We need a power strip for the server cabinets we sell: the long kind that hangs upright at the back and takes up no rack units. It shares one 230 V, 16 A single-phase feed among 20 C13 and 4 C19 outlets (IEC 60320). Customers keep tripping breakers because nobody can see how loaded a cabinet is. So it has to show the total current at the strip, warn before the limit, and report over a wired network (RJ45), with our RJ12 serial lead for setting up. Nobody needs to switch or meter single outlets. If the metering dies or gets restarted, the servers must stay up.

It hangs in two keyholes in the cabinet's 2 mm sheet, 1556 mm apart. Each has a 27 mm eye and a 14 mm slot, and the seat is 15 mm below the eye's centre. You have 1800 mm of height, 65 mm of width and 55 mm out from that sheet. One person should be able to swap it without tools, so keep it under 5 kg with its cord. The plugged-in leads can hang another 5 kg on it. Cabinets without keyholes use our bracket, which takes one M4 screw 60 mm inboard of each keyhole position. The feed socket is a C19 above the cabinet, up to 2.5 m from the top of the strip. The cord must take a 100 N pull, and plugs should come out with 10 to 60 N. The air back there reaches 45 °C, with no fan for us. Earth resistance from the feed plug to any touchable metal has to stay within 0.1 ohm.

We expect to make 10,000 a year. We're a sheet-metal shop with hand assembly. Dedicated tools for small pieces are fine, but we can't run any for a piece over half a metre long.

## Design

**What the brief loads and fixes**

1. The strip and its leads weigh up to 10 kg, so about 100 N hangs on the keyholes. Hole tolerances can put all of it on one. A plug pulled with 60 N at mid-height bends the case between the keyholes: 60 × 1556 / 4 = 23 N·m. All 16 A can pass through one C19 outlet or through the far end of the strip.

**One column of outlets, controls in the middle**

2. The keyholes set the length. The case is 1619 mm long, 31.5 mm beyond each hanging point, and 56 × 44 mm in section. Two columns would fit in 65 mm: two C13 grooves turned on end, with three walls, take 2 × 21.5 + 3 × 1.6 = 48 mm. But the case wouldn't get shorter, and each column would need its own conductors. One column it is.

3. The outlets form two banks of seven units at a 62.5 mm pitch, each bank with five C13 pairs and two single C19s. Between them sit the display and jacks, which read better at mid-height than at the top or the floor. The price is a set of links and a long ribbon. The outlets stand 4 mm right of the middle, so the ribbon's 12 mm clips fit on their left.

**A case without long tools**

4. The case is two folded steel channels. An aluminium extrusion would need a die of its own for a piece over half a metre long, and the face's 17 windows and 12 round holes would still have to be cut. Steel is punched flat, then folded, and takes welded studs.

5. The mass limit picks the gauge. At 1.21 mm, channel and cover weigh about 3.1 kg together; at 1.5 mm they would weigh about 0.75 kg more and bring the strip to 5.15 kg. At an outlet cut-out the front channel alone has a second moment of about 20,000 mm⁴, so 23 N·m gives some 27 MPa; DC01 yields at 140 MPa or more.

6. The front channel's legs step in by 1.36 mm and lie inside the cover, which leaves 0.15 mm a side for paint. Twelve countersunk M3 screws stay flush. Collars 1.2 mm high give them 2.4 mm of thread.

**Hanging it**

7. Two nylon pegs have 25 mm heads for the 27 mm eyes and 13 mm necks for the 14 mm slots. An M4 screw clamps each through the cover into a tab of the 1.52 mm end plate. With 100 N on one peg, 2.8 mm from the cover, the screw sees 280 N·mm / 3.04 mm³ = 92 MPa even if it takes all the bending. Weight alone would let an upward tug above 4.4 × 9.81 = 43 N lift an unloaded strip off its seats and drop it on someone. So an 8 mm nylon latch pin is pushed by hand through the foot of the case into the lower keyhole's eye, 23 mm above the peg. The strip can then rise about 2 mm, and the pegs need 15 mm to come free. With 100 N on the pin, 3.4 mm from the cover, its split end sees 340 N·mm / 30 mm³ = 11 MPa; moist nylon yields at about 40 MPa. Barbs snap behind the cover, and I estimate that a 20 N pull frees them. The pin costs a part and a step in every swap; a strip on brackets goes without it.

**Seventy-two contacts on six buses**

8. Twenty-four outlets have 72 contacts. Wiring each would mean 72 crimped ends. Instead, each contact's flat tail has an eye, and a copper bus of 0.8 × 6.35 mm threads the twelve eyes of its pole in one bank. Each joint is then soldered. At 16 A a bus carries 16 / 5.08 = 3.15 A/mm², and 4.3 A/mm² beside the small detent hole near each end.

9. Buses running the full length would put bare mains behind the control boards and exceed half a metre. These are 436 mm long. Wires link the banks, with line and neutral sleeved, on insulated push-on receptacles that fit the buses' ends.

10. The contacts are half-hard brass, 0.91 mm thick. I estimate 15 N per leaf on a C13 pin and 22 N on a C19 pin, still to be tested. With six leaves and friction of 0.18 to 0.4, plugs pull out with 16 to 36 N and 24 to 53 N.

11. Each outlet unit is one flame-retardant nylon moulding that snaps into the face. Contacts enter from behind, and a plate held by heat-formed studs shuts them in. On a C19, a 60 N push loads four 2.5 mm studs to 3 MPa. A rib on the moulding and a notch in the sheet stop it going in upside down.

12. The C19 poles don't line up with the C13 buses, so their tails jog sideways. The tightest gap there is 2.85 mm, from a C19 earth tail to the neutral bus. The tails end 2.9 mm from the cover, with a 0.5 mm insulating film between.

**Metering outside the load path**

13. A shunt would put a joint in the load path and the electronics at mains potential. A 1000:1 current transformer leaves the line core uncut. A tap feeds the supply board, whose isolated 5 V converter isn't drawn. The 1 A fuse sits in the tap's line wire, 70 mm from the bus: on the board, it would leave the terminal block and the whole tap able to trip the cabinet's breaker. It must be a ceramic one that breaks 1500 A: a common glass one breaks only 35 A, and a short here can draw several hundred. No relay stands between feed and outlets, so the outlets stay live when the electronics stop or restart.

14. Two digits cover 16 A; green, amber and red lamps show the load against set limits. A button works the display board's switch, and a 1.5 mm pinhole leads to a reset switch, which isn't drawn. One clear film covers display and lamps.

**How each piece is made**

- Channel and cover: turret punch and press brake, then powder coat. Threads, countersinks and earth points are masked.
- End plates: one stamping die, with an extra punch for the cord hole.
- Contacts: progressive dies, then tin. One part serves all C13 poles; C19 line and earth share another.
- Buses: drawn flat copper, pierced, cropped and tinned.
- Outlet mouldings, closing plates, pegs, latch pin, button: injection moulded, with draft.
- Films: die-cut with rounded corners.
- Circuit boards: FR-4, with small parts reflowed and leaded parts soldered after them.
- Bought: 3 m cord with C20 plug, strain relief, receptacles, transformer, terminal block, in-line fuse, display, lamps, switch, jacks, studs, lugs, washers, nuts, screws, clips and ties.

**Order of assembly**

1. Weld studs and standoffs into channel and cover, then coat.
2. Load contacts into the outlet mouldings, close them, and snap them into the face.
3. Thread the buses from the channel's open ends and solder.
4. Fit the three boards and the ribbons.
5. Screw on the end plates and fit the cord in its strain relief.
6. Bolt the earth lugs, pass line through the transformer, crimp the fuse into its tap, crimp and push on the receptacles and tie the looms.
7. Fit the lined cover with its own earth lead, then pegs, latch pin and overlay.

**Check against the brief**

- Outlets, 20 C13 and 4 C19: met.
- Room: met. Case, strain relief and 15 mm lift take 1641 mm of height, which leaves the cord 159 mm above them; width is 56 mm. With the play taken up, the outlets reach 47.8 mm from the cabinet sheet and the latch pin's grip 52.8 mm.
- Keyholes and bracket: met; the cover has M4 threads 60 mm inboard of the pegs.
- Mass: met, estimated at 4.4 kg with cord.
- Hanging load: to be tested, as the nylon pegs bear it for years. The screws' 92 MPa leaves out their preload: a tightening torque has to be set that keeps both together below yield.
- Swap without tools: met in the keyholes, where the latch pin comes out by hand; a strip on brackets needs a screwdriver.
- Feed 2.5 m away: met. About 0.3 m of the 3 m cord is used up inside the case, which leaves 2.7 m.
- Cord pull of 100 N: to be tested at the strain relief. The latch pin holds the strip on its seats by the sum above, but only once it's pushed in: if someone forgets it, a tug above 43 N can still lift an unloaded strip off. That stays open until the pin becomes a latch that springs into the eye by itself.
- Plug force, 10 to 60 N: to be tested; estimated at 16 to 53 N. It depends heavily on friction. The snap arms' hold on the outlets at 60 N is to be tested too.
- 16 A at 45 °C without a fan: missed with a common 70 °C PVC cord, which carries 16 A in 30 °C air but only 0.79 × 16 = 12.6 A here. The cord set must have 90 °C insulation. With that, to be tested at the contacts, the receptacles and the cord. The case itself should warm by only 7 W / (0.32 m² × 8 W/m²K) = 3 K.
- Earth, 0.1 ohm: to be tested. The cord takes up to 0.0133 × 3 = 0.040 ohm at 20 °C; joints and leads have the rest. Channel and cover each have their own stud; the end plates rely on their screws, so measure there too.
- Display, warning, network and serial port: display, lamps and jacks are provided; the circuits and firmware behind them aren't designed here, and accuracy is to be tested.
- Servers stay up when metering fails: met for a crash, a restart or a blown fuse. For a short behind the fuse it isn't shown: the fuse's let-through has to be compared with the breaker's trip curve. A short in the 70 mm of line wire ahead of the fuse would still trip the cabinet's breaker, so that wire is sleeved like the feed's own.
- No dedicated tool for a piece over half a metre: met for buses and films, at most 470 mm long. For channel and cover, the shop must confirm that its general turret and brake tools can form the collars, bridges and joggle. The price of the buses is 72 tails to solder by hand. At 10,000 strips that makes 720,000 a year, and the labour has yet to be worked out.

design.py (build123d, millimetres) builds the pieces and their assembly, and ends with product, the parts list, where each made piece names the folder of its shop programs. Its other words: bodies: what moves as one, the first standing still; joins: how the copies of a body hold; joints: a tree, each at 0 in the pose drawn; stops: copies that meet at the end of a range; cables: drawn only; order: each copy with the way it comes from, and how far; show: about six seconds of the product at work; stands: false if it is held, hung or bolted down; mounted: what a wall, door or bench holds; in_place: wound, tied or threaded where it sits; yearly: how many are made in a year; spec: the ratings, loads, sizes and flows of such a product; tools: tool points with their payload. Part 1 of 2:

FILE: design.py
"""Metered zero-U rack power strip: 20 C13 and 4 C19 outlets on one 230 V, 16 A feed."""
from math import cos, radians, sin, tan
from typing import NamedTuple

from build123d import *


# Case. Its face lies on y = 0; places on the face are (x, height above the middle).
LENGTH, WIDTH, DEPTH = 1619, 56, 44
SHEET, BEND_R = 1.21, 1.2
PLATE, PLATE_R = 1.52, 1.5
HALF = LENGTH / 2 - PLATE - 0.3  # channel and cover end just under the end plates
GROOVE = (19, 28)  # along each side, from the channel's joggle to the cover's edge
JOGGLE, JOGGLE_ANGLE, LEG_END = SHEET + 0.15, 15, 40  # the legs go inside the cover, with room for the paint
SIDE_SCREW_Y, SIDE_SCREWS = 34, [s * z for s in (-1, 1) for z in (150, 450, 750)]  # screws between cover and channel
PEG_Z, BRACKET_Z, END_SCREW_X = 778, 718, 20
SINK_D, SMALL_HEAD, M3_CLEAR, M4_CLEAR = 5.2, 5, 3.4, 4.5  # small-head screws lie flush in thin sheet
COLLAR = 1.2  # drawn and tapped collars, about as high as the holes' metal gives: threads of 0.7 to 0.9 d
FLANGE_W, TAB_W, FLANGE_L = 48, 17, 39  # the end plates' flanges inside the case
RELIEF_W, RELIEF_L, NOTCH, CORNER_R = 1.6, 5.2, 2.4, 0.75

PEG_D, PEG_HEAD, PEG_RECESS_D, PEG_RECESS, PEG_BORE = 25, 3.2, 14, 1.4, 8.6
PEG_NECK_D, PEG_NECK, PEG_FLOOR = 13, 3.8, 2.5  # the neck under the head
LATCH_AT, LATCH_D, LATCH_END, LATCH_GRIP = (0, 23 - PEG_Z), 8, 50, (18, 4, 7)  # a pin in the lower keyhole's eye keeps the pegs from rising out
LATCH_BARB, LATCH_HOLE, LATCH_NECK_D, LATCH_FACE_HOLE = 0.7, 8.4, 10, 10.4  # its barbs pass the face freely, and snap behind the cover


class Outlet(NamedTuple):
    ways: tuple  # middles of its sockets
    flange: tuple
    groove: tuple  # takes the plug's shroud
    boss: tuple
    key: float  # chamfer on the boss's two lower corners
    pin: float  # width of the plug's pins
    poles: tuple  # line, earth, neutral
    turns: tuple  # of their contacts, which keep their tails apart
    span: float  # a contact's outside width
    pinch: float  # between its leaves, before their bends are rounded
    pockets: tuple  # coring in the boss: x, y, width, height
    studs: tuple  # staked over the insert


# IEC 60320 sheet F (C13) and sheet J (C19). A pin spreads the spring leaves, of half-hard strip (H02), with 15 and 22 N each
C13 = Outlet(ways=(-12.1, 12.1), flange=(35, 53), groove=(29, 21.5), boss=(23, 15.8), key=4.5, pin=4,
             poles=((-7, 2), (0, -2), (7, 2)), turns=(0, 180, 0), span=5.5, pinch=1.55,
             pockets=((-6.3, -3.3, 4.2, 2.8), (6.3, -3.3, 4.2, 2.8), (0, 4.2, 5.6, 4.6)), studs=((-9.5, -7.4), (9.5, -7.4), (0, 9.3)))
C19 = Outlet(ways=(0,), flange=(33, 42), groove=(26, 34.5), boss=(20, 28), key=0, pin=6,
             poles=((-4, -6.5), (4, 0), (-4, 6.5)), turns=(180, 180, 0), span=6.5, pinch=1.4,
             pockets=((-4.5, 0, 7.6, 3), (4.6, -9.7, 7.4, 5.2), (4.6, 8.7, 7.4, 7.2)), studs=[(x, y) for x in (-11.5, 11.5) for y in (-7.5, 7.5)])
LINE, EARTH, NEUTRAL = range(3)
PIN_T, PROUD, WELL, WALL, FLOOR, DRAFT, PLAY = 2, 2, 21.5, 1.6, 1.6, 0.5, 0.15
FRAME_BACK = PROUD - WELL - FLOOR
ARM_W, ARM_L, ARM_SLOT, ARM_Y, BARB, BARB_L = 8, 16, 1.2, 2, 0.8, 5  # snap arms
CUT_PLAY, GRIP = 0.2, SHEET + 0.25  # round a frame in its cut-out, and from flange to barb: room for the paint
KEY = (3, 1, 4)  # a rib on the frame and a notch in its cut-out: it can't go in upside down
INSERT_T, RIB_T, SLOT_PLAY, STAKE_D, STAKE_HEAD = 2, 1.6, 0.25, 2.5, (4, 1.5)  # the insert that shuts a frame's back
OUTLET_X, OUTLET_FIRST, OUTLET_PITCH = 4, 150, 62.5
BANK = (C13, C13, C19, C13, C13, C19, C13)  # from the middle outward
OUTLETS = [(kind, s * (OUTLET_FIRST + i * OUTLET_PITCH)) for s in (1, -1) for i, kind in enumerate(BANK)]

# Contacts, buses and liners
STRIP, STRIP_R, SEAT, ROOT, LEAF, FLARE, FLARE_ANGLE = 0.91, 0.75, 5.5, 0.8, 7, 1.8, 25  # the leaves end 5 behind the outlet's face
SUNK, HEEL_W, RELIEF, JOG = 3, 1.2, 1, 5  # the seats lie sunk in their cells: over 4 of creepage between the poles
CONTACT_Z = FRAME_BACK + SUNK
BUS_T, BUS_W, BUS_L, BUS_Y, TAIL_END = 0.8, 6.35, 436, 35.2, 39.9  # a bus's ends are tabs 6.3 x 0.8, IEC 61210
BUS_X = [x for x, _ in C13.poles]  # from the outlets' middle
EYE_PLAY, DETENT_D, DETENT_AT = (0.1, 0.2), 1.7, 4
RECEPTACLE, TAB_L = (4.8, 9.4, 22), 8
BANK_Z = OUTLET_FIRST + 3 * OUTLET_PITCH
BUS_TOP, BUS_FOOT = BANK_Z + BUS_L / 2, BANK_Z - BUS_L / 2
FILM, LINER = 0.5, (48, 470)

# The mains wires are tied in looms to bridges in the channel's legs
LOOM_D, BRIDGE, TIE_W, TIE_T, TIE_HEAD = 8.6, (16, 3, 2.8), 2.5, 1, (3.5, 4.5)
LEG_X = WIDTH / 2 - JOGGLE - SHEET
LOOM_X = LEG_X - BRIDGE[2] - LOOM_D / 2
TIES = [(1, 65), (1, -65), (-1, 615), (-1, 690)]  # side and height

# Controls on the face
OVERLAY_AT, OVERLAY, DISPLAY_AT, WINDOW = (0, -2), (50, 126), (3, 28.5), (21.5, 18.5)
BUTTON_AT, BUTTON_D, BUTTON_PROUD, BUTTON_WALL = (3, 9), 12.5, FILM + 0.8, 1.2
BUTTON_PLAY, CLICK = 0.4, 0.25  # the cap is pressed on the switch's plunger, and clears the face all round
PLUNGER_D, PLUNGER_GRIP = 3.5, 2.5
LOAD_LAMPS, STATUS_LAMPS, LAMP_HOLE = [(18.5, 55.5 - 12 * i) for i in range(3)], [(2, -20.5), (2, -25.5)], 3.6
RESET_AT, RESET_HOLE = (-16, 16), 1.5  # pinhole over the reset switch
NETWORK_AT, SERIAL_AT, RJ45, RJ12, JACK_H, JACK_PLAY = (10, -9.5), (-7.5, -9.5), (11.9, 8), (9.9, 6), 14, 0.3
JACK_WALL, SWITCH_H, DISPLAY = 2, 7, (25, 19, 8)


class Board(NamedTuple):
    middle: float
    length: float
    standoff: float
    rows: tuple  # heights of its screws

    @property
    def y(self):
        return SHEET + self.standoff

    @property
    def screws(self):
        return [(x, z) for x in (-STANDOFF_X, STANDOFF_X) for z in self.rows]


# Boards
BOARD_W, BOARD_T, BOARD_R, BOARD_HOLE, STANDOFF_X = 46, 1.6, 2, 3.5, 16
DISPLAY_BOARD, CONTROLLER, SUPPLY = BOARDS = Board(37, 74, 10, (5, 69)), Board(-56.5, 111, 15, (-23, -107)), Board(645, 110, 8, (595, 695))
DISPLAY_HEADER, PANEL_HEADER, FEED_HEADER, SUPPLY_HEADER = (0, 68), (0, -34), (-14, -96), (-12, 607)
SENSOR_AT, SENSOR, SENSOR_HOLE = (9, 610), (23.8, 11, 24.5), 9.5
TERMINAL_AT, TERMINAL, TERMINAL_PINS, TERMINAL_HOLE, ENTRY_Y = (0, 693), (15, 9, 11), [(3.75, 0), (-3.75, 0)], 1.3, 4  # line, neutral
DISPLAY_PINS = [(s * 2.54 * (i - 4), -s * 7.62) for s in (1, -1) for i in range(9)]
LAMP_PINS, SENSOR_PINS = [(-1.27, 0), (1.27, 0)], [(-7.6, -3.8), (7.6, -3.8), (0, 3.8)]  # the sensor's third pin only steadies it
PIN_D, SENSOR_PIN_D, POST_D, PIN_L = 0.5, 0.8, 3.1, 3
PIN_HOLE, SENSOR_PIN_HOLE, POST_HOLE = 0.9, 1.1, 3.25
CLIP, CLIP_WALL, CLIP_X, CLIPS = (12, 12, 4), 1.2, -19.3, [175 + 115 * i for i in range(4)]  # clips keep the long ribbon from the buses

# Cord and earth
CORD_D, BUSH_D, BUSH_H, BUSH_L, BUSH_BORE = 8.3, 17, 7.2, 18, 8
BUSH_HOLE, BUSH_FLATS, BUSH_GROOVE, BUSH_PLAY = 14, 12.6, 2, 0.15  # groove and hole have room for the plate's paint
EARTH_AT, COVER_EARTH_AT, STUD_L, STUD_FLANGE = (0, 742), (14, 750), 16, 1  # earth studs in channel and cover
LUG_T, LUG_L, LUG_TUBE, WASHER_T, NUT_T, SEAT_WASHER_T = 1.6, 14, 4.2, 0.5, 3.2, 0.8
PLUG_AT, SHROUD, RECESS, SHROUD_L, PLUG_L = (-137, -143, 14), (33.3, 25.3), (29, 21), 20, 80  # IEC 60320 sheet I (C20)

UP, DOWN = (Align.CENTER, Align.CENTER, Align.MIN), (Align.CENTER, Align.CENTER, Align.MAX)


def mirrored(half):
    """A whole line of points from its right half."""
    return [(-x, y) for x, y in reversed(half)] + half


def folded(line, thickness, radius):
    """The section of a bent sheet, from the corners of its middle line."""
    with BuildSketch() as section:
        with BuildLine():
            FilletPolyline(*line, radius=radius + thickness / 2) if len(line) > 2 else Line(*line)
        trace(line_width=thickness)
    return section.sketch


def tapped_collar(d, thickness):
    """A drawn collar on the sheet under each current location."""
    Cylinder((d + thickness) / 2, COLLAR, align=UP)
    with Locations((0, 0, COLLAR)):
        Cylinder(d / 2, COLLAR + thickness, align=DOWN, mode=Mode.SUBTRACT)


SIDE_X = WIDTH / 2 - SHEET / 2
CHANNEL_LINE = mirrored([(SIDE_X, SHEET / 2), (SIDE_X, GROOVE[0]),
                         (SIDE_X - JOGGLE, GROOVE[0] + JOGGLE / tan(radians(JOGGLE_ANGLE))), (SIDE_X - JOGGLE, LEG_END)])
COVER_LINE = mirrored([(SIDE_X, DEPTH - SHEET / 2), (SIDE_X, GROOVE[1])])
END_SCREWS = [(x, z) for x in (-END_SCREW_X, END_SCREW_X) for z in (-PEG_Z, PEG_Z)]
PEG_DROP = LENGTH / 2 - PEG_Z


def cut_out(kind):
    return kind.groove[0] + 2 * (WALL + CUT_PLAY), kind.groove[1] + 2 * (max(kind.ways) + WALL + CUT_PLAY)


def jack_window(jack):
    return jack[0] + 2 * JACK_WALL + 2 * JACK_PLAY, JACK_H + 2 * JACK_PLAY


JACK_WINDOWS = [(jack_window(RJ45), NETWORK_AT), (jack_window(RJ12), SERIAL_AT)]
KEY_NOTCHES = [((KEY[0] + 4 * CUT_PLAY, 2 * KEY[1]), (OUTLET_X, z + cut_out(kind)[1] / 2)) for kind, z in OUTLETS]
FACE_WINDOWS = [*KEY_NOTCHES, *[(cut_out(kind), (OUTLET_X, z)) for kind, z in OUTLETS], (WINDOW, DISPLAY_AT), *JACK_WINDOWS]
SWITCH_HOLES = [(BUTTON_D + 2 * BUTTON_PLAY, BUTTON_AT), (RESET_HOLE, RESET_AT)]
FACE_HOLES = [*SWITCH_HOLES, *[(LAMP_HOLE, at) for at in LOAD_LAMPS + STATUS_LAMPS], (LATCH_FACE_HOLE, LATCH_AT)]
WINDOW_R = 0.3


def side_seats(x):
    """Places of the side screws, x from the middle and pointing outward."""
    return [Location((s * x, SIDE_SCREW_Y, z), (0, s * 90, 0)) for s in (-1, 1) for z in SIDE_SCREWS]


def openings(windows, holes):
    with BuildSketch() as sketch:
        for size, at in windows:
            with Locations(at):
                RectangleRounded(*size, WINDOW_R)
        for d, at in holes:
            with Locations(at):
                Circle(d / 2)
    return sketch.sketch


def make_front_channel():
    length, width, height = BRIDGE
    ramps = mirrored([(length / 2 - height, height), (length / 2, 0)])
    with BuildPart() as channel:
        extrude(folded(CHANNEL_LINE, SHEET, BEND_R), HALF, both=True)
        extrude(Plane.XZ * openings(FACE_WINDOWS, FACE_HOLES), -SHEET, mode=Mode.SUBTRACT)
        with Locations(Plane.XZ), Locations(*END_SCREWS):
            CounterSinkHole(M3_CLEAR / 2, SINK_D / 2, SHEET, 90)
        with Locations(*side_seats(LEG_X)), Locations(Rot(180, 0, 0)):
            tapped_collar(3, SHEET)
        for side, z in TIES:  # each bridge, and the hollow under it
            for x, mode in ((LEG_X, Mode.ADD), (LEG_X + SHEET, Mode.SUBTRACT)):
                with BuildSketch(Plane((side * x, SIDE_SCREW_Y, z), x_dir=(0, 0, 1), z_dir=(0, -side, 0))):
                    Polygon(*reversed(ramps), align=None)
                extrude(amount=width / 2, both=True, mode=mode)
    return channel.part


def make_rear_cover():
    with BuildPart() as cover:
        extrude(folded(COVER_LINE, SHEET, BEND_R), HALF, both=True)
        with Locations(*side_seats(WIDTH / 2)):
            CounterSinkHole(M3_CLEAR / 2, SINK_D / 2, SHEET, 90)
        inside = Plane.XZ.offset(SHEET - DEPTH)
        with Locations(inside), Locations((0, -PEG_Z), (0, PEG_Z)):
            Hole(M4_CLEAR / 2, SHEET)
        with Locations(inside), Locations(LATCH_AT):
            Hole(LATCH_HOLE / 2, SHEET)
        with Locations(inside), Locations((0, -BRACKET_Z), (0, BRACKET_Z)):
            tapped_collar(4, SHEET)
    return cover.part


# Right half of an end plate, from the front flange to the rear tab
BEND_END = SHEET + PLATE + PLATE_R
PLATE_HALF = [(FLANGE_W / 2, BEND_END), (FLANGE_W / 2, RELIEF_L), (FLANGE_W / 2 + RELIEF_W, RELIEF_L), (FLANGE_W / 2 + RELIEF_W, 0), (WIDTH / 2, 0),
              (WIDTH / 2, GROOVE[0]), (WIDTH / 2 - NOTCH, GROOVE[0]), (WIDTH / 2 - NOTCH, GROOVE[1]), (WIDTH / 2, GROOVE[1]),
              (WIDTH / 2, DEPTH), (TAB_W / 2 + RELIEF_W, DEPTH), (TAB_W / 2 + RELIEF_W, DEPTH - RELIEF_L), (TAB_W / 2, DEPTH - RELIEF_L),
              (TAB_W / 2, DEPTH - BEND_END)]
FLANGE_Y = SHEET + PLATE / 2
FLANGE_LINE = [(DEPTH / 2, -PLATE / 2), (FLANGE_Y, -PLATE / 2), (FLANGE_Y, -FLANGE_L)]
FLANGE_CHAMFER = 1.5


def make_foot_plate():
    with BuildPart() as plate:
        with BuildSketch() as top:
            Polygon(*mirrored(PLATE_HALF), align=None)
            fillet([v for v in top.vertices() if abs(abs(v.Y - DEPTH / 2) - DEPTH / 2 + BEND_END) > 0.1], CORNER_R)
        extrude(amount=-PLATE)
        for width, line in ((FLANGE_W, FLANGE_LINE), (TAB_W, [(DEPTH - y, z) for y, z in FLANGE_LINE])):
            extrude(Plane.YZ * folded(line, PLATE, PLATE_R), width / 2, both=True)
        chamfer(plate.edges().filter_by(Axis.Y).group_by(Axis.Z)[0], FLANGE_CHAMFER)
        with Locations(*[Location((x, SHEET + PLATE, -PEG_DROP), (-90, 0, 0)) for x in (-END_SCREW_X, END_SCREW_X)]):
            tapped_collar(3, PLATE)
        with Locations(Location((0, DEPTH - SHEET - PLATE, -PEG_DROP), (90, 0, 0))):
            tapped_collar(4, PLATE)
    return plate.part


def make_cord_plate():
    with BuildPart() as plate:
        add(make_foot_plate())
        with BuildSketch(), Locations((0, DEPTH / 2)):
            Circle((BUSH_HOLE + BUSH_PLAY) / 2)
            Rectangle(BUSH_D, BUSH_FLATS + BUSH_PLAY, mode=Mode.INTERSECT)  # the flats keep the cord from twisting
        extrude(amount=-PLATE, mode=Mode.SUBTRACT)
    return plate.part


def keyed(kind, size, radius=0):
    """The outline of a boss, or of what runs round it."""
    w, h = size[0] / 2, size[1] / 2
    key = kind.key + (w - kind.boss[0] / 2) * (2 - 2 ** 0.5)
    half = [(w, h), (w, key - h), (w - key, -h)] if kind.key else [(w, h), (w, -h)]
    with BuildSketch() as outline:
        Polygon(*reversed(mirrored(half)), align=None)
        if radius:
            fillet(outline.vertices(), radius)
    return outline.sketch


def contact_edges(kind):
    """From a pin's axis: the free edges of its contact's walls, the end of their flats, and the back of the web."""
    low = -kind.pin / 2 - 0.4
    return low, 0.4 - low, 0.4 - low + STRIP_R + STRIP


def seat_line(kind):
    """The middle line of a contact's seat: two walls and the web between them."""
    low, _, high = contact_edges(kind)
    wall = (kind.span - STRIP) / 2
    return mirrored([(wall, high - STRIP / 2), (wall, low)])


def leaf_line(kind):
    """The middle line of a contact's right leaf: seat, root, pinch and flared tip."""
    root, pinch, z, flare = (kind.span - STRIP) / 2, (kind.pinch + STRIP) / 2, SEAT + ROOT + LEAF, radians(FLARE_ANGLE)
    return [(root, SEAT), (root, SEAT + ROOT), (pinch, z), (pinch + FLARE * sin(flare), z + FLARE * cos(flare))]


def eye(kind, pole):
    """Middle and size of the slot that the bus threads, in the tail's plane. Poles whose buses lie alike share one contact."""
    reaches = [(bus - x) * cos(radians(turn)) for bus, (x, _), turn in zip(BUS_X, kind.poles, kind.turns)]
    alike = [reach for reach in reaches if abs(reach - reaches[pole]) < 2]
    return ((min(alike) + max(alike)) / 2, -BUS_Y - CONTACT_Z), (max(alike) - min(alike) + BUS_T + 2 * EYE_PLAY[0], BUS_W + 2 * EYE_PLAY[1])


def tail_outline(kind, pole):
    """The tail runs on flat from the web, and jogs toward its bus behind the insert."""
    half, web, x = kind.span / 2, kind.span / 2 - STRIP_R - STRIP, eye(kind, pole)[0][0]
    jog, end = -SUNK - INSERT_T - 0.3, -TAIL_END - CONTACT_Z
    return [(web, 0), (web, -RELIEF), (half, -RELIEF), *[(half, jog), (x + half, jog)] * (x > 0), (x + half, end),
            (x - half, end), (x - half, jog - JOG), (-web, jog - JOG), (-web, 0)]


def contact(kind, pole):
    (low, flat, high), (eye_at, eye_size) = contact_edges(kind), eye(kind, pole)
    seat = folded(seat_line(kind), STRIP, STRIP_R)
    with BuildPart() as piece:
        extrude(seat, SEAT, dir=(0, 0, 1))
        mirror(extrude(Plane.XZ * folded(leaf_line(kind), STRIP, STRIP_R), low, both=True), Plane.YZ)
        with BuildSketch():  # one corner of the seat runs on as a heel, and widens the current's way into the tail
            add(seat)
            with Locations((0, flat - HEEL_W)):
                Rectangle(kind.span, high, align=(Align.MAX, Align.MIN), mode=Mode.INTERSECT)
        extrude(amount=SUNK, dir=(0, 0, -1))
        with BuildSketch(Plane.XZ.offset(-high)):
            Polygon(*reversed(tail_outline(kind, pole)), align=None)
            with Locations(eye_at):
                Rectangle(*eye_size, mode=Mode.SUBTRACT)
        extrude(amount=STRIP)
    return piece.part


def make_c13_contact():
    return contact(C13, LINE)


def make_c19_contact():
    """Line and earth."""
    return contact(C19, LINE)


def make_c19_neutral_contact():
    return contact(C19, NEUTRAL)


def ways(kind):
    return [Pos(0, y) for y in kind.ways]


def cells(kind, pole):
    return [way * Location(kind.poles[pole], kind.turns[pole]) for way in ways(kind)]


def all_cells(kind):
    return [cell for pole in (LINE, EARTH, NEUTRAL) for cell in cells(kind, pole)]


def socket_well(kind):
    """The room for a boss and a plug's shroud."""
    with BuildPart() as well:
        with BuildSketch(Plane.XY.offset(PROUD)):
            add(keyed(kind, kind.groove, 3))
        extrude(amount=-WELL)
        draft(well.faces().filter_by(Plane.XY, reverse=True), Plane.XY.offset(PROUD), -DRAFT)
    return well.part

def outlet_frame(kind, staked=True):
    """Flange, cups and bosses in one moulding. The contacts go into its cells from behind."""
    side, top, (low, flat, high) = kind.groove[0] / 2 + WALL, cut_out(kind)[1] / 2 - CUT_PLAY, contact_edges(kind)
    back, (head_d, head_h) = Plane.XY.offset(FRAME_BACK), STAKE_HEAD
    with BuildPart() as frame:
        with BuildSketch() as cups:
            with Locations(*ways(kind)):
                add(keyed(kind, [size + 2 * WALL for size in kind.groove]))
            if waist := [v for v in cups.vertices() if abs(v.Y) < 1]:
                fillet(waist, 0.7)
            fillet([v for v in cups.vertices() if abs(v.Y) > 2], 3)
        extrude(amount=FRAME_BACK)
        draft(frame.faces().filter_by(Plane.XY, reverse=True), Plane.XY, -DRAFT)
        with BuildSketch():
            RectangleRounded(*kind.flange, 1.5)
        extrude(amount=PROUD, taper=2)
        fillet(frame.edges().group_by(Axis.Z)[-1], 0.6)
        with BuildSketch(), Locations((0, top)):
            Rectangle(KEY[0], 2 * KEY[1])
        extrude(amount=-KEY[2], taper=1)
        with Locations(*ways(kind)):
            add(socket_well(kind), mode=Mode.SUBTRACT)
        with BuildSketch(back.offset(FLOOR)), Locations(*ways(kind)):  # bosses
            add(keyed(kind, kind.boss, 2))
        extrude(amount=WELL, taper=DRAFT)
        fillet([edge for face in frame.faces(Select.LAST).group_by(Axis.Z)[-1] for edge in face.edges()], 0.5)
        for wall, end in ((high, CONTACT_Z + SEAT + PLAY), (flat + 0.3, 0)):  # cells, with a step in front of each contact's web
            with BuildSketch(back), Locations(*all_cells(kind)), Locations((0, (low + wall) / 2)):
                Rectangle(kind.span + 2 * PLAY, wall - low + 2 * PLAY)
            extrude(amount=end - FRAME_BACK, taper=DRAFT, mode=Mode.SUBTRACT)
        with BuildSketch(back), Locations(*ways(kind)):
            for x, y, w, h in kind.pockets:
                with Locations((x, y)):
                    Rectangle(w, h)
        extrude(amount=-FRAME_BACK, taper=DRAFT, mode=Mode.SUBTRACT)
        with BuildSketch(Plane.XY.offset(PROUD)), Locations(*all_cells(kind)):
            Rectangle(PIN_T + 0.8, kind.pin + 0.9)
        extrude(amount=-PROUD, taper=6, mode=Mode.SUBTRACT)
        with Locations(back), Locations(*ways(kind)), Locations(*kind.studs):  # as moulded, a stud is longer by its head's volume
            Cylinder(STAKE_D / 2, INSERT_T if staked else INSERT_T + head_h * (head_d / STAKE_D) ** 2, align=DOWN)
            if staked:
                with Locations((0, 0, -INSERT_T)):
                    Cylinder(head_d / 2, head_h, align=DOWN)
        for y in kind.ways:  # snap arms
            with BuildSketch(Plane.YZ.offset(side)), Locations((y + ARM_Y, 0)):
                Rectangle(ARM_W + 2 * ARM_SLOT, ARM_L, align=(Align.CENTER, Align.MAX))
                with Locations((0, -GRIP)):
                    Rectangle(ARM_W, ARM_L, align=(Align.CENTER, Align.MAX), mode=Mode.SUBTRACT)
            mirror(extrude(amount=-WALL - 0.5, mode=Mode.SUBTRACT), Plane.YZ, mode=Mode.SUBTRACT)
            with BuildSketch(Plane.XZ.offset(-y - ARM_Y)), Locations((side, -GRIP)):
                Polygon((-0.3, 0), (-0.3, -BARB_L), (BARB, -0.5), (BARB, 0), align=None)
            mirror(extrude(amount=ARM_W / 2, both=True), Plane.YZ)
    return frame.part


def insert_size(kind):
    return [size - 1.2 for size in cut_out(kind)]

def outlet_insert(kind):
    """It goes over the tails and shuts the cells. A rib behind each contact takes a plug's push."""
    _, flat, high = contact_edges(kind)
    with BuildPart() as insert:
        with BuildSketch():
            RectangleRounded(*insert_size(kind), 3)
        extrude(amount=-INSERT_T, taper=-1)
        with BuildSketch():
            with Locations(*ways(kind)), Locations(*kind.studs):
                Circle(STAKE_D / 2 + 0.1)
            for pole in (LINE, EARTH, NEUTRAL):
                xs = [x for x, _ in tail_outline(kind, pole)]
                with Locations(*cells(kind, pole)), Locations(((min(xs) + max(xs)) / 2, high - STRIP / 2)):
                    Rectangle(max(xs) - min(xs) + 2 * SLOT_PLAY, STRIP + 2 * SLOT_PLAY)
        extrude(amount=-INSERT_T, taper=1, mode=Mode.SUBTRACT)
        with BuildSketch(), Locations(*all_cells(kind)), Locations((0, flat - HEEL_W - 0.3 - RIB_T / 2)):
            Rectangle(kind.span, RIB_T)
        extrude(amount=SUNK, taper=1)
    return insert.part


def make_c13_frame():
    return outlet_frame(C13)


def make_c19_frame():
    return outlet_frame(C19)


def make_c13_insert():
    return outlet_insert(C13)


def make_c19_insert():
    return outlet_insert(C19)


def make_bus():
    with BuildPart() as bus:
        Box(BUS_T, BUS_W, BUS_L)
        with Locations(Plane.YZ), GridLocations(0, BUS_L - 2 * DETENT_AT, 1, 2):
            Hole(DETENT_D / 2)
    return bus.part


FILM_R = 2


def make_liner():
    with BuildPart() as liner:
        with BuildSketch():
            RectangleRounded(*LINER, FILM_R)
        extrude(amount=FILM)
    return liner.part


def make_overlay():
    """It covers the display's window and the lamps."""
    with BuildPart() as overlay:
        with BuildSketch():
            RectangleRounded(*OVERLAY, FILM_R)
            add(openings(JACK_WINDOWS, SWITCH_HOLES).moved(Pos(OVERLAY_AT).inverse()), mode=Mode.SUBTRACT)
        extrude(amount=FILM)
    return overlay.part


def make_peg():
    top = PEG_NECK + PEG_HEAD
    with BuildPart() as peg:
        with BuildSketch(Plane.XZ) as section:
            Polygon((M4_CLEAR / 2, 0), (PEG_NECK_D / 2 - 0.1, 0), (PEG_NECK_D / 2, PEG_NECK), (PEG_D / 2, PEG_NECK), (PEG_D / 2 - 0.1, top),
                    (PEG_RECESS_D / 2, top), (PEG_RECESS_D / 2 - 0.4, top - PEG_RECESS), (PEG_BORE / 2, top - PEG_RECESS),
                    (PEG_BORE / 2 - 0.1, PEG_FLOOR), (M4_CLEAR / 2, PEG_FLOOR), align=None)
            fillet(section.vertices().group_by(Axis.Y)[-1].sort_by(Axis.X)[-1], 1.2)
            fillet(section.vertices().group_by(Axis.Y)[2].sort_by(Axis.X)[0], 0.5)
        revolve(axis=Axis.Z)
    return peg.part


def make_latch_pin():
    """Pushed by hand through face and cover. Its slits keep the walls thin, and let the barbs spring."""
    r = LATCH_D / 2
    with BuildPart() as pin:
        Box(*LATCH_GRIP, align=DOWN)
        fillet(pin.edges().filter_by(Axis.Y).group_by(Axis.Z)[0], 2)
        Cylinder(LATCH_NECK_D / 2, 4, align=UP)
        Cylinder(r, LATCH_END, align=UP)
        chamfer(pin.edges().sort_by(Axis.Z)[-1], 1.5)
        with BuildSketch(Plane.XZ):  # barbs, sloped on both sides so that a pull frees them
            Polygon((r - 1, DEPTH - 0.1), (r - 0.2, DEPTH - 0.1), (r + LATCH_BARB, DEPTH + 0.8),
                    (r - 0.2, DEPTH + 3.5), (r - 1, DEPTH + 3.5), align=None)
        mirror(extrude(amount=1, both=True), Plane.YZ)
        for start, end in ((5, 22), (26, LATCH_END + 1)):
            with BuildSketch(Plane.XY.offset(start)):
                Polygon(*mirrored([(1, -r - 1), (0.9, 0), (1, r + 1)]), align=None)
            extrude(amount=end - start, mode=Mode.SUBTRACT)
    return pin.part


BUTTON_BACK = -SHEET - BUTTON_PLAY - BUTTON_WALL


def make_button():
    roof, plunger = BUTTON_PROUD - BUTTON_WALL, SWITCH_H - DISPLAY_BOARD.y
    with BuildPart() as button:
        with BuildSketch(Plane.XY.offset(BUTTON_BACK)):
            Circle(BUTTON_D / 2 + 1.2)  # the flange behind the face
        extrude(amount=BUTTON_WALL)
        with BuildSketch(Plane.XY.offset(BUTTON_BACK + BUTTON_WALL)):
            Circle(BUTTON_D / 2)
        extrude(amount=roof - BUTTON_BACK, taper=1)
        fillet(button.edges().sort_by(Axis.Z)[-1], 0.5)
        with BuildSketch(Plane.XY.offset(BUTTON_BACK)):
            Circle(BUTTON_D / 2 - BUTTON_WALL)
        extrude(amount=roof - BUTTON_BACK, taper=1, mode=Mode.SUBTRACT)
        with BuildSketch(Plane.XY.offset(roof)):
            Circle(PLUNGER_D / 2 + 0.9)  # the hub that grips the plunger
        extrude(amount=plunger - PLUNGER_GRIP - roof, taper=DRAFT)
        with Locations((0, 0, plunger)):
            Cylinder(PLUNGER_D / 2 - 0.05, PLUNGER_GRIP, align=DOWN, mode=Mode.SUBTRACT)
        with BuildSketch(Plane.XY.offset(plunger)):
            Circle(PLUNGER_D / 2 - 0.3)
        extrude(amount=roof - plunger, taper=DRAFT, mode=Mode.SUBTRACT)
    return button.part


def jack_pins(jack):
    return [(1.27 * (i - (jack[1] - 1) / 2), 4.5 - 2.54 * (i % 2)) for i in range(jack[1])]


def jack_posts(jack):
    return [(s * 1.27 * (jack[1] / 2 + 0.5), -4.4) for s in (-1, 1)]


def circuit_board(board, parts):
    """A bare board seen from the face, with the holes of the parts that are pieces of their own."""
    with BuildPart() as piece:
        with BuildSketch():
            RectangleRounded(BOARD_W, board.length, BOARD_R)
            with Locations((0, -board.middle)):
                with Locations(*board.screws):
                    Circle(BOARD_HOLE / 2, mode=Mode.SUBTRACT)
                for places, pins, hole in parts:
                    with Locations(*places), Locations(*pins):
                        Circle(hole / 2, mode=Mode.SUBTRACT)
        extrude(amount=BOARD_T)
    return piece.part


def make_display_board():
    return circuit_board(DISPLAY_BOARD, [([DISPLAY_AT], DISPLAY_PINS, PIN_HOLE), (LOAD_LAMPS, LAMP_PINS, PIN_HOLE)])


def make_controller_board():
    jacks = [([at], places(jack), hole) for at, jack in ((NETWORK_AT, RJ45), (SERIAL_AT, RJ12))
             for places, hole in ((jack_pins, PIN_HOLE), (jack_posts, POST_HOLE))]
    return circuit_board(CONTROLLER, [*jacks, (STATUS_LAMPS, LAMP_PINS, PIN_HOLE)])


def make_supply_board():
    """Its parts face the cover, so its x runs the other way."""
    return circuit_board(SUPPLY, [([(-SENSOR_AT[0], SENSOR_AT[1])], SENSOR_PINS, SENSOR_PIN_HOLE), ([TERMINAL_AT], TERMINAL_PINS, TERMINAL_HOLE)])


# Bought parts
def leads(pins, d=PIN_D):
    with Locations(*pins):
        Cylinder(d / 2, PIN_L, align=DOWN)


def make_display():
    with BuildPart() as display:
        Box(*DISPLAY, align=UP)
        with BuildSketch(Plane.XY.offset(DISPLAY[2])), GridLocations(12.7, 0, 2, 1):
            with GridLocations(0, 6.4, 1, 3):
                SlotOverall(5.2, 1.2)
            with GridLocations(6.6, 6.4, 2, 2):
                SlotOverall(5.2, 1.2, rotation=90)
        extrude(amount=-0.2, mode=Mode.SUBTRACT)
        leads(DISPLAY_PINS)
    return display.part


def lamp(board):
    """A 3 mm LED on its spacer, with its tip in the face, just behind the overlay."""
    base = board.y - 5.5
    with BuildPart() as led:
        Cylinder(2, base + 1, align=UP)
        with Locations((0, 0, base)):
            Cylinder(1.5, 5.3, align=UP)
        fillet(led.edges().sort_by(Axis.Z)[-1], 1.4)
        leads(LAMP_PINS)
    return led.part


def make_load_lamp():
    return lamp(DISPLAY_BOARD)


def make_status_lamp():
    return lamp(CONTROLLER)


def modular_jack(jack):
    """IEC 60603-7: the plug's room, the latch's two slots, and the catch 2.4 behind the face."""
    top, roof = CONTROLLER.y + 0.3, 5.2
    with BuildPart() as piece:
        Box(jack[0] + 2 * JACK_WALL, JACK_H, top, align=UP)
        for width, height, start in ((jack[0], 6.8, 0), (6.3, 8.4, 0), (4.06, 10.8, 0), (6.3, 10.8, 2.4)):
            with Locations((0, roof, top - start)):
                Box(width, height, 11.5 - start, align=(Align.CENTER, Align.MAX, Align.MAX), mode=Mode.SUBTRACT)
        with Locations((0, roof, top - 3)), GridLocations(1.02, 0, jack[1], 1):
            Box(0.5, 0.8, 8.5, align=(Align.CENTER, Align.MIN, Align.MAX), mode=Mode.SUBTRACT)  # the comb for its contact wires
        leads(jack_pins(jack))
        leads(jack_posts(jack), d=POST_D)
    return piece.part


def make_network_jack():
    return modular_jack(RJ45)


def make_serial_jack():
    return modular_jack(RJ12)


def make_switch_body():
    with BuildPart() as body:
        Box(6, 6, 3.5, align=UP)
        with GridLocations(7.4, 4.5, 2, 2):
            Box(1.6, 0.7, 0.3, align=UP)
        with Locations((0, 0, 2.5 - CLICK)):
            Cylinder(PLUNGER_D / 2 + 0.1, 2, align=UP, mode=Mode.SUBTRACT)
    return body.part


def make_switch_plunger():
    with BuildPart() as plunger:
        with Locations((0, 0, SWITCH_H)):
            Cylinder(PLUNGER_D / 2, SWITCH_H - 2.5, align=DOWN)
    return plunger.part


def make_current_transformer():
    with BuildPart() as sensor:
        Box(*SENSOR, align=UP)
        fillet(sensor.edges().filter_by(Axis.Y).group_by(Axis.Z)[-1], 11)
        with Locations(Location((0, 0, SENSOR[2] - SENSOR[0] / 2), (90, 0, 0))):
            Cylinder(SENSOR_HOLE / 2, SENSOR[1], mode=Mode.SUBTRACT)
        leads(SENSOR_PINS, d=SENSOR_PIN_D)
    return sensor.part


def make_terminal_block():
    with BuildPart() as block:
        Box(*TERMINAL, align=UP)
        with Locations(*TERMINAL_PINS):
            with Locations((0, -2, ENTRY_Y)):  # the wires' ways, and the wells of the screws
                Box(3.4, TERMINAL[1], 3.4, align=(Align.CENTER, Align.MIN, Align.CENTER), mode=Mode.SUBTRACT)
            with Locations((0, 0, TERMINAL[2])):
                Hole(1.9, 2.5)
        leads(TERMINAL_PINS, d=TERMINAL_HOLE - 0.3)
    return block.part


def make_receptacle():
    """It is pushed on a bus's end, whose hole takes its detent. The wire is crimped in at +z."""
    with BuildPart() as receptacle:
        with BuildSketch(Plane.XY.offset(-TAB_L)):
            RectangleRounded(*RECEPTACLE[:2], 1.2)
        extrude(amount=RECEPTACLE[2])
        Box(BUS_T, BUS_W, TAB_L, align=DOWN, mode=Mode.SUBTRACT)
        with Locations(Location((-BUS_T / 2, 0, -DETENT_AT), (0, 90, 0))):
            Cone(DETENT_D / 2, 0.4, BUS_T / 2, align=UP)
        with BuildSketch(receptacle.faces().sort_by(Axis.Z)[-1]):
            SlotOverall(7.4, 4, rotation=90)
        extrude(amount=-4, mode=Mode.SUBTRACT)
    return receptacle.part


def make_cable_tie():
    """Closed round a loom and, at +x, a bridge."""
    with BuildPart() as tie:
        with BuildSketch() as loop:
            Circle(LOOM_D / 2)
            Rectangle(LOOM_D / 2 + SHEET, BRIDGE[1], align=(Align.MIN, Align.CENTER))
            make_hull()
            inside = loop.sketch
            offset(amount=TIE_T)
            with Locations((-LOOM_D / 2, 0)):
                Rectangle(*TIE_HEAD, align=(Align.MAX, Align.CENTER))
            add(inside, mode=Mode.SUBTRACT)
        extrude(amount=TIE_W / 2, both=True)
    return tie.part


def standoff(board):
    """Stud-welded inside the face, which it leaves unmarked."""
    with BuildPart() as piece:
        Cylinder(3.25, STUD_FLANGE, align=UP)
        Cylinder(2.5, board.standoff, align=UP)
        with Locations((0, 0, board.standoff)):
            Hole(1.5, 6)
    return piece.part


def pan_screw(d, length, head_d, head_h):
    with BuildPart() as screw:
        Cylinder(head_d / 2, head_h, align=UP)
        fillet(screw.edges().sort_by(Axis.Z)[-1], head_h / 2)
        Cylinder(d / 2, length, align=DOWN)
        with Locations((0, 0, head_h)):
            Box(d, d / 4, head_h * 0.6, align=DOWN, mode=Mode.SUBTRACT)
            Box(d / 4, d, head_h * 0.6, align=DOWN, mode=Mode.SUBTRACT)
    return screw.part


def make_case_screw():
    with BuildPart() as screw:
        Cone(M3_CLEAR / 2, SINK_D / 2, (SINK_D - M3_CLEAR) / 2, align=DOWN)
        Cylinder(SMALL_HEAD / 2, 5, align=DOWN, mode=Mode.INTERSECT)
        Cylinder(1.5, 5, align=DOWN)
        Box(2.6, 0.7, 1.2, align=DOWN, mode=Mode.SUBTRACT)
        Box(0.7, 2.6, 1.2, align=DOWN, mode=Mode.SUBTRACT)
    return screw.part


def make_earth_stud():
    with BuildPart() as stud:
        Cylinder(2.75, STUD_FLANGE, align=UP)
        chamfer(stud.edges().sort_by(Axis.Z)[-1], 0.25)
        Cylinder(1.77, 2, align=UP)  # the neck, where the thread runs out
        with Locations((0, 0, 2)):
            Cylinder(2, STUD_L - 2, align=UP)
        chamfer(stud.edges().sort_by(Axis.Z)[-1], 0.4)
    return stud.part


def make_earth_lug():
    with BuildPart() as lug:
        with BuildSketch():
            Circle(4)
            Rectangle(LUG_L / 2 + 1, LUG_TUBE, align=(Align.MIN, Align.CENTER))
            Circle(2.15, mode=Mode.SUBTRACT)
        extrude(amount=LUG_T)
        with Locations(Location((LUG_L, 0, LUG_TUBE / 2), (0, -90, 0))):
            Cylinder(LUG_TUBE / 2, LUG_L / 2, align=UP)
            Cylinder(1.3, LUG_L / 2 - 1, align=UP, mode=Mode.SUBTRACT)
    return lug.part


def make_seat_washer():
    """It lies on the stud's welded flange, and carries the whole ring of the first lug."""
    with BuildPart() as washer:
        Cylinder(4.5, SEAT_WASHER_T, align=UP)
        Hole(2.15)
    return washer.part


def make_toothed_washer():
    with BuildPart() as washer:
        with BuildSketch():
            Circle(4)
            Circle(2.15, mode=Mode.SUBTRACT)
            with PolarLocations(4, 10):
                Rectangle(1.6, 0.8, mode=Mode.SUBTRACT)
        extrude(amount=WASHER_T)
    return washer.part


def make_earth_nut():
    with BuildPart() as nut:
        with BuildSketch():
            RegularPolygon(3.5, 6, major_radius=False)
            Circle(2, mode=Mode.SUBTRACT)
        extrude(amount=NUT_T)
    return nut.part


def make_ribbon_clip():
    with BuildPart() as clip:
        Box(*CLIP, align=UP)
        with Locations((CLIP_WALL, 0, CLIP[2] / 2)):
            Box(CLIP[0], CLIP[1], CLIP[2] - 2 * CLIP_WALL, mode=Mode.SUBTRACT)
    return clip.part


def make_strain_relief():
    tail = BUSH_L - BUSH_H
    with BuildPart() as bush:
        Cylinder(BUSH_HOLE / 2 - 0.1, BUSH_GROOVE, align=DOWN)
        with Locations((0, 0, -tail)):
            Cone(BUSH_HOLE / 2 - 0.9, BUSH_HOLE / 2 + 0.5, tail - BUSH_GROOVE, align=UP)  # snaps behind the plate
        Box(2 * BUSH_HOLE, BUSH_FLATS - 0.2, 2 * BUSH_L, mode=Mode.INTERSECT)
        with BuildSketch():
            Circle(BUSH_D / 2)
            Rectangle(BUSH_D, BUSH_FLATS + 2.4, mode=Mode.INTERSECT)
        extrude(amount=BUSH_H)
        fillet(bush.faces().sort_by(Axis.Z)[-1].edges(), 0.8)
        for y, z, length in ((0, -tail, BUSH_L), (0.5, -tail, 0.4 * tail), (-0.5, -0.35 * tail, 0.4 * tail), (0.5, 0.4 * BUSH_H, 0.4 * tail)):
            with Locations((0, y, z)):  # what stays between the bores bends and grips the cord
                Cylinder(BUSH_BORE / 2, length, align=UP, mode=Mode.SUBTRACT)
        Box(2 * BUSH_HOLE, 0.3, tail, align=DOWN, mode=Mode.SUBTRACT)  # the split between its halves
        Box(BUSH_D, 0.3, BUSH_H, align=(Align.MAX, Align.CENTER, Align.MIN), mode=Mode.SUBTRACT)
    return bush.part


def make_plug():
    with BuildPart() as plug:
        with BuildSketch():
            RectangleRounded(*SHROUD, 4)
        extrude(amount=-SHROUD_L)
        with BuildSketch(Plane.XY.offset(-SHROUD_L)):
            RectangleRounded(36, 2 * PLUG_AT[2], 5)
        extrude(amount=-22)
        with BuildSketch(plug.faces().sort_by(Axis.Z)[0]):
            RectangleRounded(36, 2 * PLUG_AT[2], 5)
        with BuildSketch(Plane.XY.offset(-60)):
            RectangleRounded(18, 18, 5)
        loft()
        with Locations((0, 0, -60)):
            Cone(6, 8, PLUG_L - 60, align=DOWN)
        with BuildSketch():
            RectangleRounded(*RECESS, 2)
        extrude(amount=-SHROUD_L, mode=Mode.SUBTRACT)
    return plug.part


def blade(length):
    with BuildPart() as piece:
        Box(C19.pin, PIN_T, length, align=UP)
        chamfer(piece.edges().group_by(Axis.Z)[-1], 0.6)
    return piece.part


def on_face(at, y=0):
    """A place y behind the face, pointing out of it."""
    return Location((at[0], y, LENGTH / 2 + at[1]), (90, 0, 0))


def to_rear(at, y=0):
    """A place y behind the face, pointing to the rear."""
    return on_face(at, y) * Rot(0, 180, 0)


def frames(kind):
    return [on_face((OUTLET_X, z)) for k, z in OUTLETS if k is kind]


def contacts(kind, pole):
    return [frame * cell * Pos(0, 0, CONTACT_Z) for frame in frames(kind) for cell in cells(kind, pole)]


def on_bus(pole, z):
    return Pos(OUTLET_X + BUS_X[pole], BUS_Y, LENGTH / 2 + z)


# Where the feed and the links are pushed on the buses
FEED_ENDS, UPPER_ENDS, LOWER_ENDS = [[on_bus(pole, z) * Rot(turn, 0, 0) for pole in (LINE, EARTH, NEUTRAL)]
                                     for z, turn in ((BUS_TOP, 0), (BUS_FOOT, 180), (-BUS_FOOT, 0))]

# The cord's earth lies under a nut of its own; the leads to the buses and to the cover share the next
STUD_PLACES = [to_rear(EARTH_AT, SHEET), on_face(COVER_EARTH_AT, DEPTH - SHEET)]
CORD_SEAT, COVER_SEAT = [stud * Pos(0, 0, STUD_FLANGE + SEAT_WASHER_T) for stud in STUD_PLACES]
LINK_SEAT = CORD_SEAT * Pos(0, 0, LUG_T + WASHER_T + NUT_T)
LUGS = [CORD_SEAT * Rot(0, 0, 90), LINK_SEAT * Rot(0, 0, -45), LINK_SEAT * Pos(0, 0, LUG_T) * Rot(0, 0, 135), COVER_SEAT * Rot(0, 0, -90)]
LOCKS = [seat * Pos(0, 0, lugs * LUG_T) for seat, lugs in ((CORD_SEAT, 1), (LINK_SEAT, 2), (COVER_SEAT, 1))]


if __name__ == "__main__":
    middle, plug_place = Pos(0, 0, LENGTH / 2), Location(PLUG_AT, (90, 0, 0))
    c13_frame, c19_frame, c13_insert, c19_insert = make_c13_frame(), make_c19_frame(), make_c13_insert(), make_c19_insert()
    c13_contact, c19_contact, c19_neutral = make_c13_contact(), make_c19_contact(), make_c19_neutral_contact()
    bus, receptacle, tie, liner, peg = make_bus(), make_receptacle(), make_cable_tie(), make_liner(), make_peg()
    case_screw, board_screw, peg_screw = make_case_screw(), pan_screw(3, 6, 5.6, 2.4), pan_screw(4, 8, 8, 3.1)
    load_lamp, status_lamp, lug, live_blade = make_load_lamp(), make_status_lamp(), make_earth_lug(), blade(14)
    display_post, controller_post, supply_post = map(standoff, BOARDS)
    stud, seat, washer, nut, clip = make_earth_stud(), make_seat_washer(), make_toothed_washer(), make_earth_nut(), make_ribbon_clip()
    assembly = Compound(children=[
        middle * make_front_channel(),  # Front channel-1
        middle * make_rear_cover(),  # Rear cover-1
        Pos(0, 0, LENGTH) * make_cord_plate(),  # Cord plate-1
        Rot(0, 180, 0) * make_foot_plate(),  # Foot plate-1
        *[place * c13_frame for place in frames(C13)],  # C13 frame
        *[place * c19_frame for place in frames(C19)],  # C19 frame
        *[place * Pos(0, 0, FRAME_BACK) * c13_insert for place in frames(C13)],  # C13 insert
        *[place * Pos(0, 0, FRAME_BACK) * c19_insert for place in frames(C19)],  # C19 insert
        *[place * c13_contact for place in contacts(C13, LINE)],  # C13 line contact
        *[place * c13_contact for place in contacts(C13, EARTH)],  # C13 earth contact
        *[place * c13_contact for place in contacts(C13, NEUTRAL)],  # C13 neutral contact
        *[place * c19_contact for place in contacts(C19, LINE)],  # C19 line contact
        *[place * c19_contact for place in contacts(C19, EARTH)],  # C19 earth contact
        *[place * c19_neutral for place in contacts(C19, NEUTRAL)],  # C19 neutral contact
        *[on_bus(LINE, z) * bus for z in (BANK_Z, -BANK_Z)],  # Line bus
        *[on_bus(EARTH, z) * bus for z in (BANK_Z, -BANK_Z)],  # Earth bus
        *[on_bus(NEUTRAL, z) * bus for z in (BANK_Z, -BANK_Z)],  # Neutral bus
        *[place * receptacle for place in FEED_ENDS + UPPER_ENDS + LOWER_ENDS],  # Receptacle
        *[middle * Location((side * LOOM_X, SIDE_SCREW_Y, z), 90 - 90 * side) * tie for side, z in TIES],  # Cable tie
        *[on_face((0, z), DEPTH - SHEET) * liner for z in (BANK_Z, -BANK_Z)],  # Liner
        on_face(OVERLAY_AT) * make_overlay(),  # Overlay-1
        on_face(BUTTON_AT) * make_button(),  # Button-1
        on_face((0, DISPLAY_BOARD.middle), DISPLAY_BOARD.y + BOARD_T) * make_display_board(),  # Display board-1
        on_face(DISPLAY_AT, DISPLAY_BOARD.y) * make_display(),  # Display-1
        on_face(BUTTON_AT, DISPLAY_BOARD.y) * make_switch_body(),  # Switch body-1
        on_face(BUTTON_AT, DISPLAY_BOARD.y) * make_switch_plunger(),  # Switch plunger-1
        on_face(LOAD_LAMPS[0], DISPLAY_BOARD.y) * load_lamp,  # Green lamp-1
        on_face(LOAD_LAMPS[1], DISPLAY_BOARD.y) * load_lamp,  # Amber lamp-1
        on_face(LOAD_LAMPS[2], DISPLAY_BOARD.y) * load_lamp,  # Red lamp-1

        on_face((0, CONTROLLER.middle), CONTROLLER.y + BOARD_T) * make_controller_board(),  # Controller board-1
        on_face(NETWORK_AT, CONTROLLER.y) * make_network_jack(),  # Network jack-1
        on_face(SERIAL_AT, CONTROLLER.y) * make_serial_jack(),  # Serial jack-1
        on_face(STATUS_LAMPS[0], CONTROLLER.y) * status_lamp,  # Link lamp-1
        on_face(STATUS_LAMPS[1], CONTROLLER.y) * status_lamp,  # Status lamp-1
        to_rear((0, SUPPLY.middle), SUPPLY.y) * make_supply_board(),  # Supply board-1
        to_rear(SENSOR_AT, SUPPLY.y + BOARD_T) * make_current_transformer(),  # Current transformer-1
        to_rear(TERMINAL_AT, SUPPLY.y + BOARD_T) * make_terminal_block(),  # Terminal block-1
        *[to_rear(at, SHEET) * display_post for at in DISPLAY_BOARD.screws],  # Display standoff
        *[to_rear(at, SHEET) * controller_post for at in CONTROLLER.screws],  # Controller standoff
        *[to_rear(at, SHEET) * supply_post for at in SUPPLY.screws],  # Supply standoff
        *[to_rear(at, board.y + BOARD_T) * board_screw for board in BOARDS for at in board.screws],  # Board screw
        *[on_face(at) * case_screw for at in END_SCREWS],  # End screw
        *[middle * place * case_screw for place in side_seats(WIDTH / 2)],  # Side screw
        *[to_rear((0, z), DEPTH) * peg for z in (PEG_Z, -PEG_Z)],  # Peg
        *[to_rear((0, z), DEPTH + PEG_FLOOR) * peg_screw for z in (PEG_Z, -PEG_Z)],  # Peg screw
        to_rear(LATCH_AT) * make_latch_pin(),  # Latch pin-1
        *[place * stud for place in STUD_PLACES],  # Earth stud
        *[place * Pos(0, 0, STUD_FLANGE) * seat for place in STUD_PLACES],  # Seat washer
        *[place * lug for place in LUGS],  # Earth lug
        *[place * washer for place in LOCKS],  # Toothed washer
        *[place * Pos(0, 0, WASHER_T) * nut for place in LOCKS],  # Earth nut
        *[to_rear((CLIP_X, z), SHEET) * clip for z in CLIPS],  # Ribbon clip
        Pos(0, DEPTH / 2, LENGTH) * make_strain_relief(),  # Strain relief-1
        plug_place * make_plug(),  # Plug-1
        *[plug_place * Pos(y, x, -SHROUD_L) * live_blade for x, y in C19.poles[::2]],  # Plug blade
        plug_place * Pos(0, C19.poles[1][0], -SHROUD_L) * blade(17),  # Plug earth blade-1
    ])


def copies(name, count):
    return [f"{name}-{i + 1}" for i in range(count)]


def made(name, material, finish, **more):
    return {name: {"folder": name.lower().replace(" ", "_"), "material": material, "finish": finish, **more}}


def bought(name, what, material, finish, grams, **more):
    return {name: {"bought": what, "material": material, "finish": finish, "grams": grams, **more}}


def thread(male, d, start, end):
    return [{"male": male, "d": d, "pitch": {3: 0.5, 4: 0.7}[d], "from": [0, 0, start], "to": [0, 0, end]}]


def cable(d, finish, points):
    """A cable through the points, at each along the line between its neighbours."""
    p = [Vector(point) for point in points]
    ways = [(p[min(i + 1, len(p) - 1)] - p[max(i - 1, 0)]).normalized() for i in range(len(p))]
    return {"d": d, "finish": finish, "through": [["frame", list(at), list(way)] for at, way in zip(p, ways)]}


def wire(d, finish, points):
    """A wire inside the case; heights are from the middle."""
    return cable(d, finish, [(x, y, LENGTH / 2 + z) for x, y, z in points])


def ribbon(cores, points):
    return [wire(1.2, "grey plastic", [(x + 1.27 * (i - (cores - 1) / 2), y, z) for x, y, z in points]) for i in range(cores)]


def lead_out(place, *points):
    """A wire's first points, from those in its terminal's own coordinates."""
    return [tuple((Pos(0, 0, -LENGTH / 2) * place * Pos(point)).position) for point in points]


def from_lug(lug):
    return lead_out(LUGS[lug], *[(LUG_L + run, 0, LUG_TUBE / 2) for run in (0, 5)])


def from_terminal(pole):
    return lead_out(to_rear(TERMINAL_AT, SUPPLY_Y), *[(TERMINAL_PINS[pole][0], run, ENTRY_Y) for run in (0, 10)])


def from_receptacle(place, y=0):
    return lead_out(place, *[(0, y, RECEPTACLE[2] - TAB_L + run) for run in (-4, 3)])


def in_loom(side, x, y):
    """A wire's way down through the ties of one side, x and y off the loom's middle."""
    return [(side * LOOM_X + x, SIDE_SCREW_Y + y, z + dz) for s, z in sorted(TIES, reverse=True) if s == side for dz in (5, -5)]


def step(put, way, travel):
    return {"put": put, "from": way, "travel": travel}


STEEL = "steel DC01"  # cold-rolled, which takes stud welds; phosphated before the powder
BLACK, CORD_SET = "black paint", "cord set 3 x 1.5 mm2, 3 m, moulded IEC 60320 C20 plug 16 A 250 V"
SWITCH, CASE_SCREW = "tactile switch 6 x 6 x 7, surface mount, 3.5 N", "countersunk screw M3 x 5, small head 5 x 0.9, cross recess"
POLE_NAMES, CORES = ("line", "earth", "neutral"), ("brown plastic", "green-yellow plastic", "blue plastic")
FRONT, REAR, UPWARD, DOWNWARD = [0, -1, 0], [0, 1, 0], [0, 0, 1], [0, 0, -1]
CORD_END = (0, DEPTH / 2, 790)
LINE_TAP, FUSE = in_loom(-1, -1.2, -2.4), [(-20.5, 27.5, z) for z in (675, 670, 635, 630)]  # the fuse lies between two ties
SUPPLY_Y, CONTROLLER_Y, DISPLAY_Y = [board.y + BOARD_T for board in (SUPPLY, CONTROLLER, DISPLAY_BOARD)]
RING_Y, CLIP_Y = SUPPLY_Y + SENSOR[2] - SENSOR[0] / 2, SHEET + CLIP[2] / 2
UPPER_BUSES, LOWER_BUSES = [[f"{pole.title()} bus-{bank}" for pole in POLE_NAMES] for bank in (1, 2)]
RECEPTACLES = copies("Receptacle", 9)
FRAMES = {f"{name} frame-{i + 1}": [f"{name} {pole} contact-{len(kind.ways) * i + j + 1}" for j in range(len(kind.ways)) for pole in POLE_NAMES]
          for name, kind in (("C13", C13), ("C19", C19)) for i in range(len(frames(kind)))}
CONTACTS = {f"{name} {pole} contact-{i + 1}": f"{pole.title()} bus-{2 * i // count + 1}"
            for name, count in (("C13", 20), ("C19", 4)) for pole in POLE_NAMES for i in range(count)}
STUDS = ["Earth stud-1"] + [c for name in ("Display", "Controller", "Supply") for c in copies(f"{name} standoff", 4)]
SOLDERED = {"Display board-1": ["Display-1", "Switch body-1", "Green lamp-1", "Amber lamp-1", "Red lamp-1"],
            "Controller board-1": ["Network jack-1", "Serial jack-1", "Link lamp-1", "Status lamp-1"],
            "Supply board-1": ["Current transformer-1", "Terminal block-1"]}

product = {
    "name": "Zero-U metered rack power strip",
    "yearly": 10000,
    "pieces": {
        **made("Front channel", STEEL, BLACK), **made("Rear cover", STEEL, BLACK),
        **made("Cord plate", STEEL, BLACK), **made("Foot plate", STEEL, BLACK),
        **made("C13 frame", "PA6 V0", "black plastic", set=True), **made("C19 frame", "PA6 V0", "black plastic", set=True),
        **made("C13 insert", "PA6 V0", "black plastic"), **made("C19 insert", "PA6 V0", "black plastic"),
        **{f"C13 {pole} contact": {"folder": "c13_contact", "material": "brass C260", "finish": "tin"} for pole in POLE_NAMES},
        **{f"C19 {pole} contact": {"folder": "c19_contact", "material": "brass C260", "finish": "tin"} for pole in ("line", "earth")},
        **made("C19 neutral contact", "brass C260", "tin"),
        **{f"{pole.title()} bus": {"folder": "bus", "material": "copper", "finish": "tin"} for pole in POLE_NAMES},
        **made("Liner", "PC V0", "white plastic"), **made("Overlay", "PC V0", "clear"),
        **made("Button", "PC-ABS V0", "grey plastic"), **made("Peg", "PA6", "black plastic"),
        **made("Latch pin", "PA6 V0", "red plastic"),
        **made("Display board", "FR4", "green circuit board"), **made("Controller board", "FR4", "green circuit board"),
        **made("Supply board", "FR4", "green circuit board"),
        **bought("Display", "two-digit LED display 0.56 in, green, common anode", "epoxy", "grey plastic", 4),
        **bought("Switch body", SWITCH, "pa6", "black plastic", 0.25), **bought("Switch plunger", SWITCH, "pom", "grey plastic", 0.03),
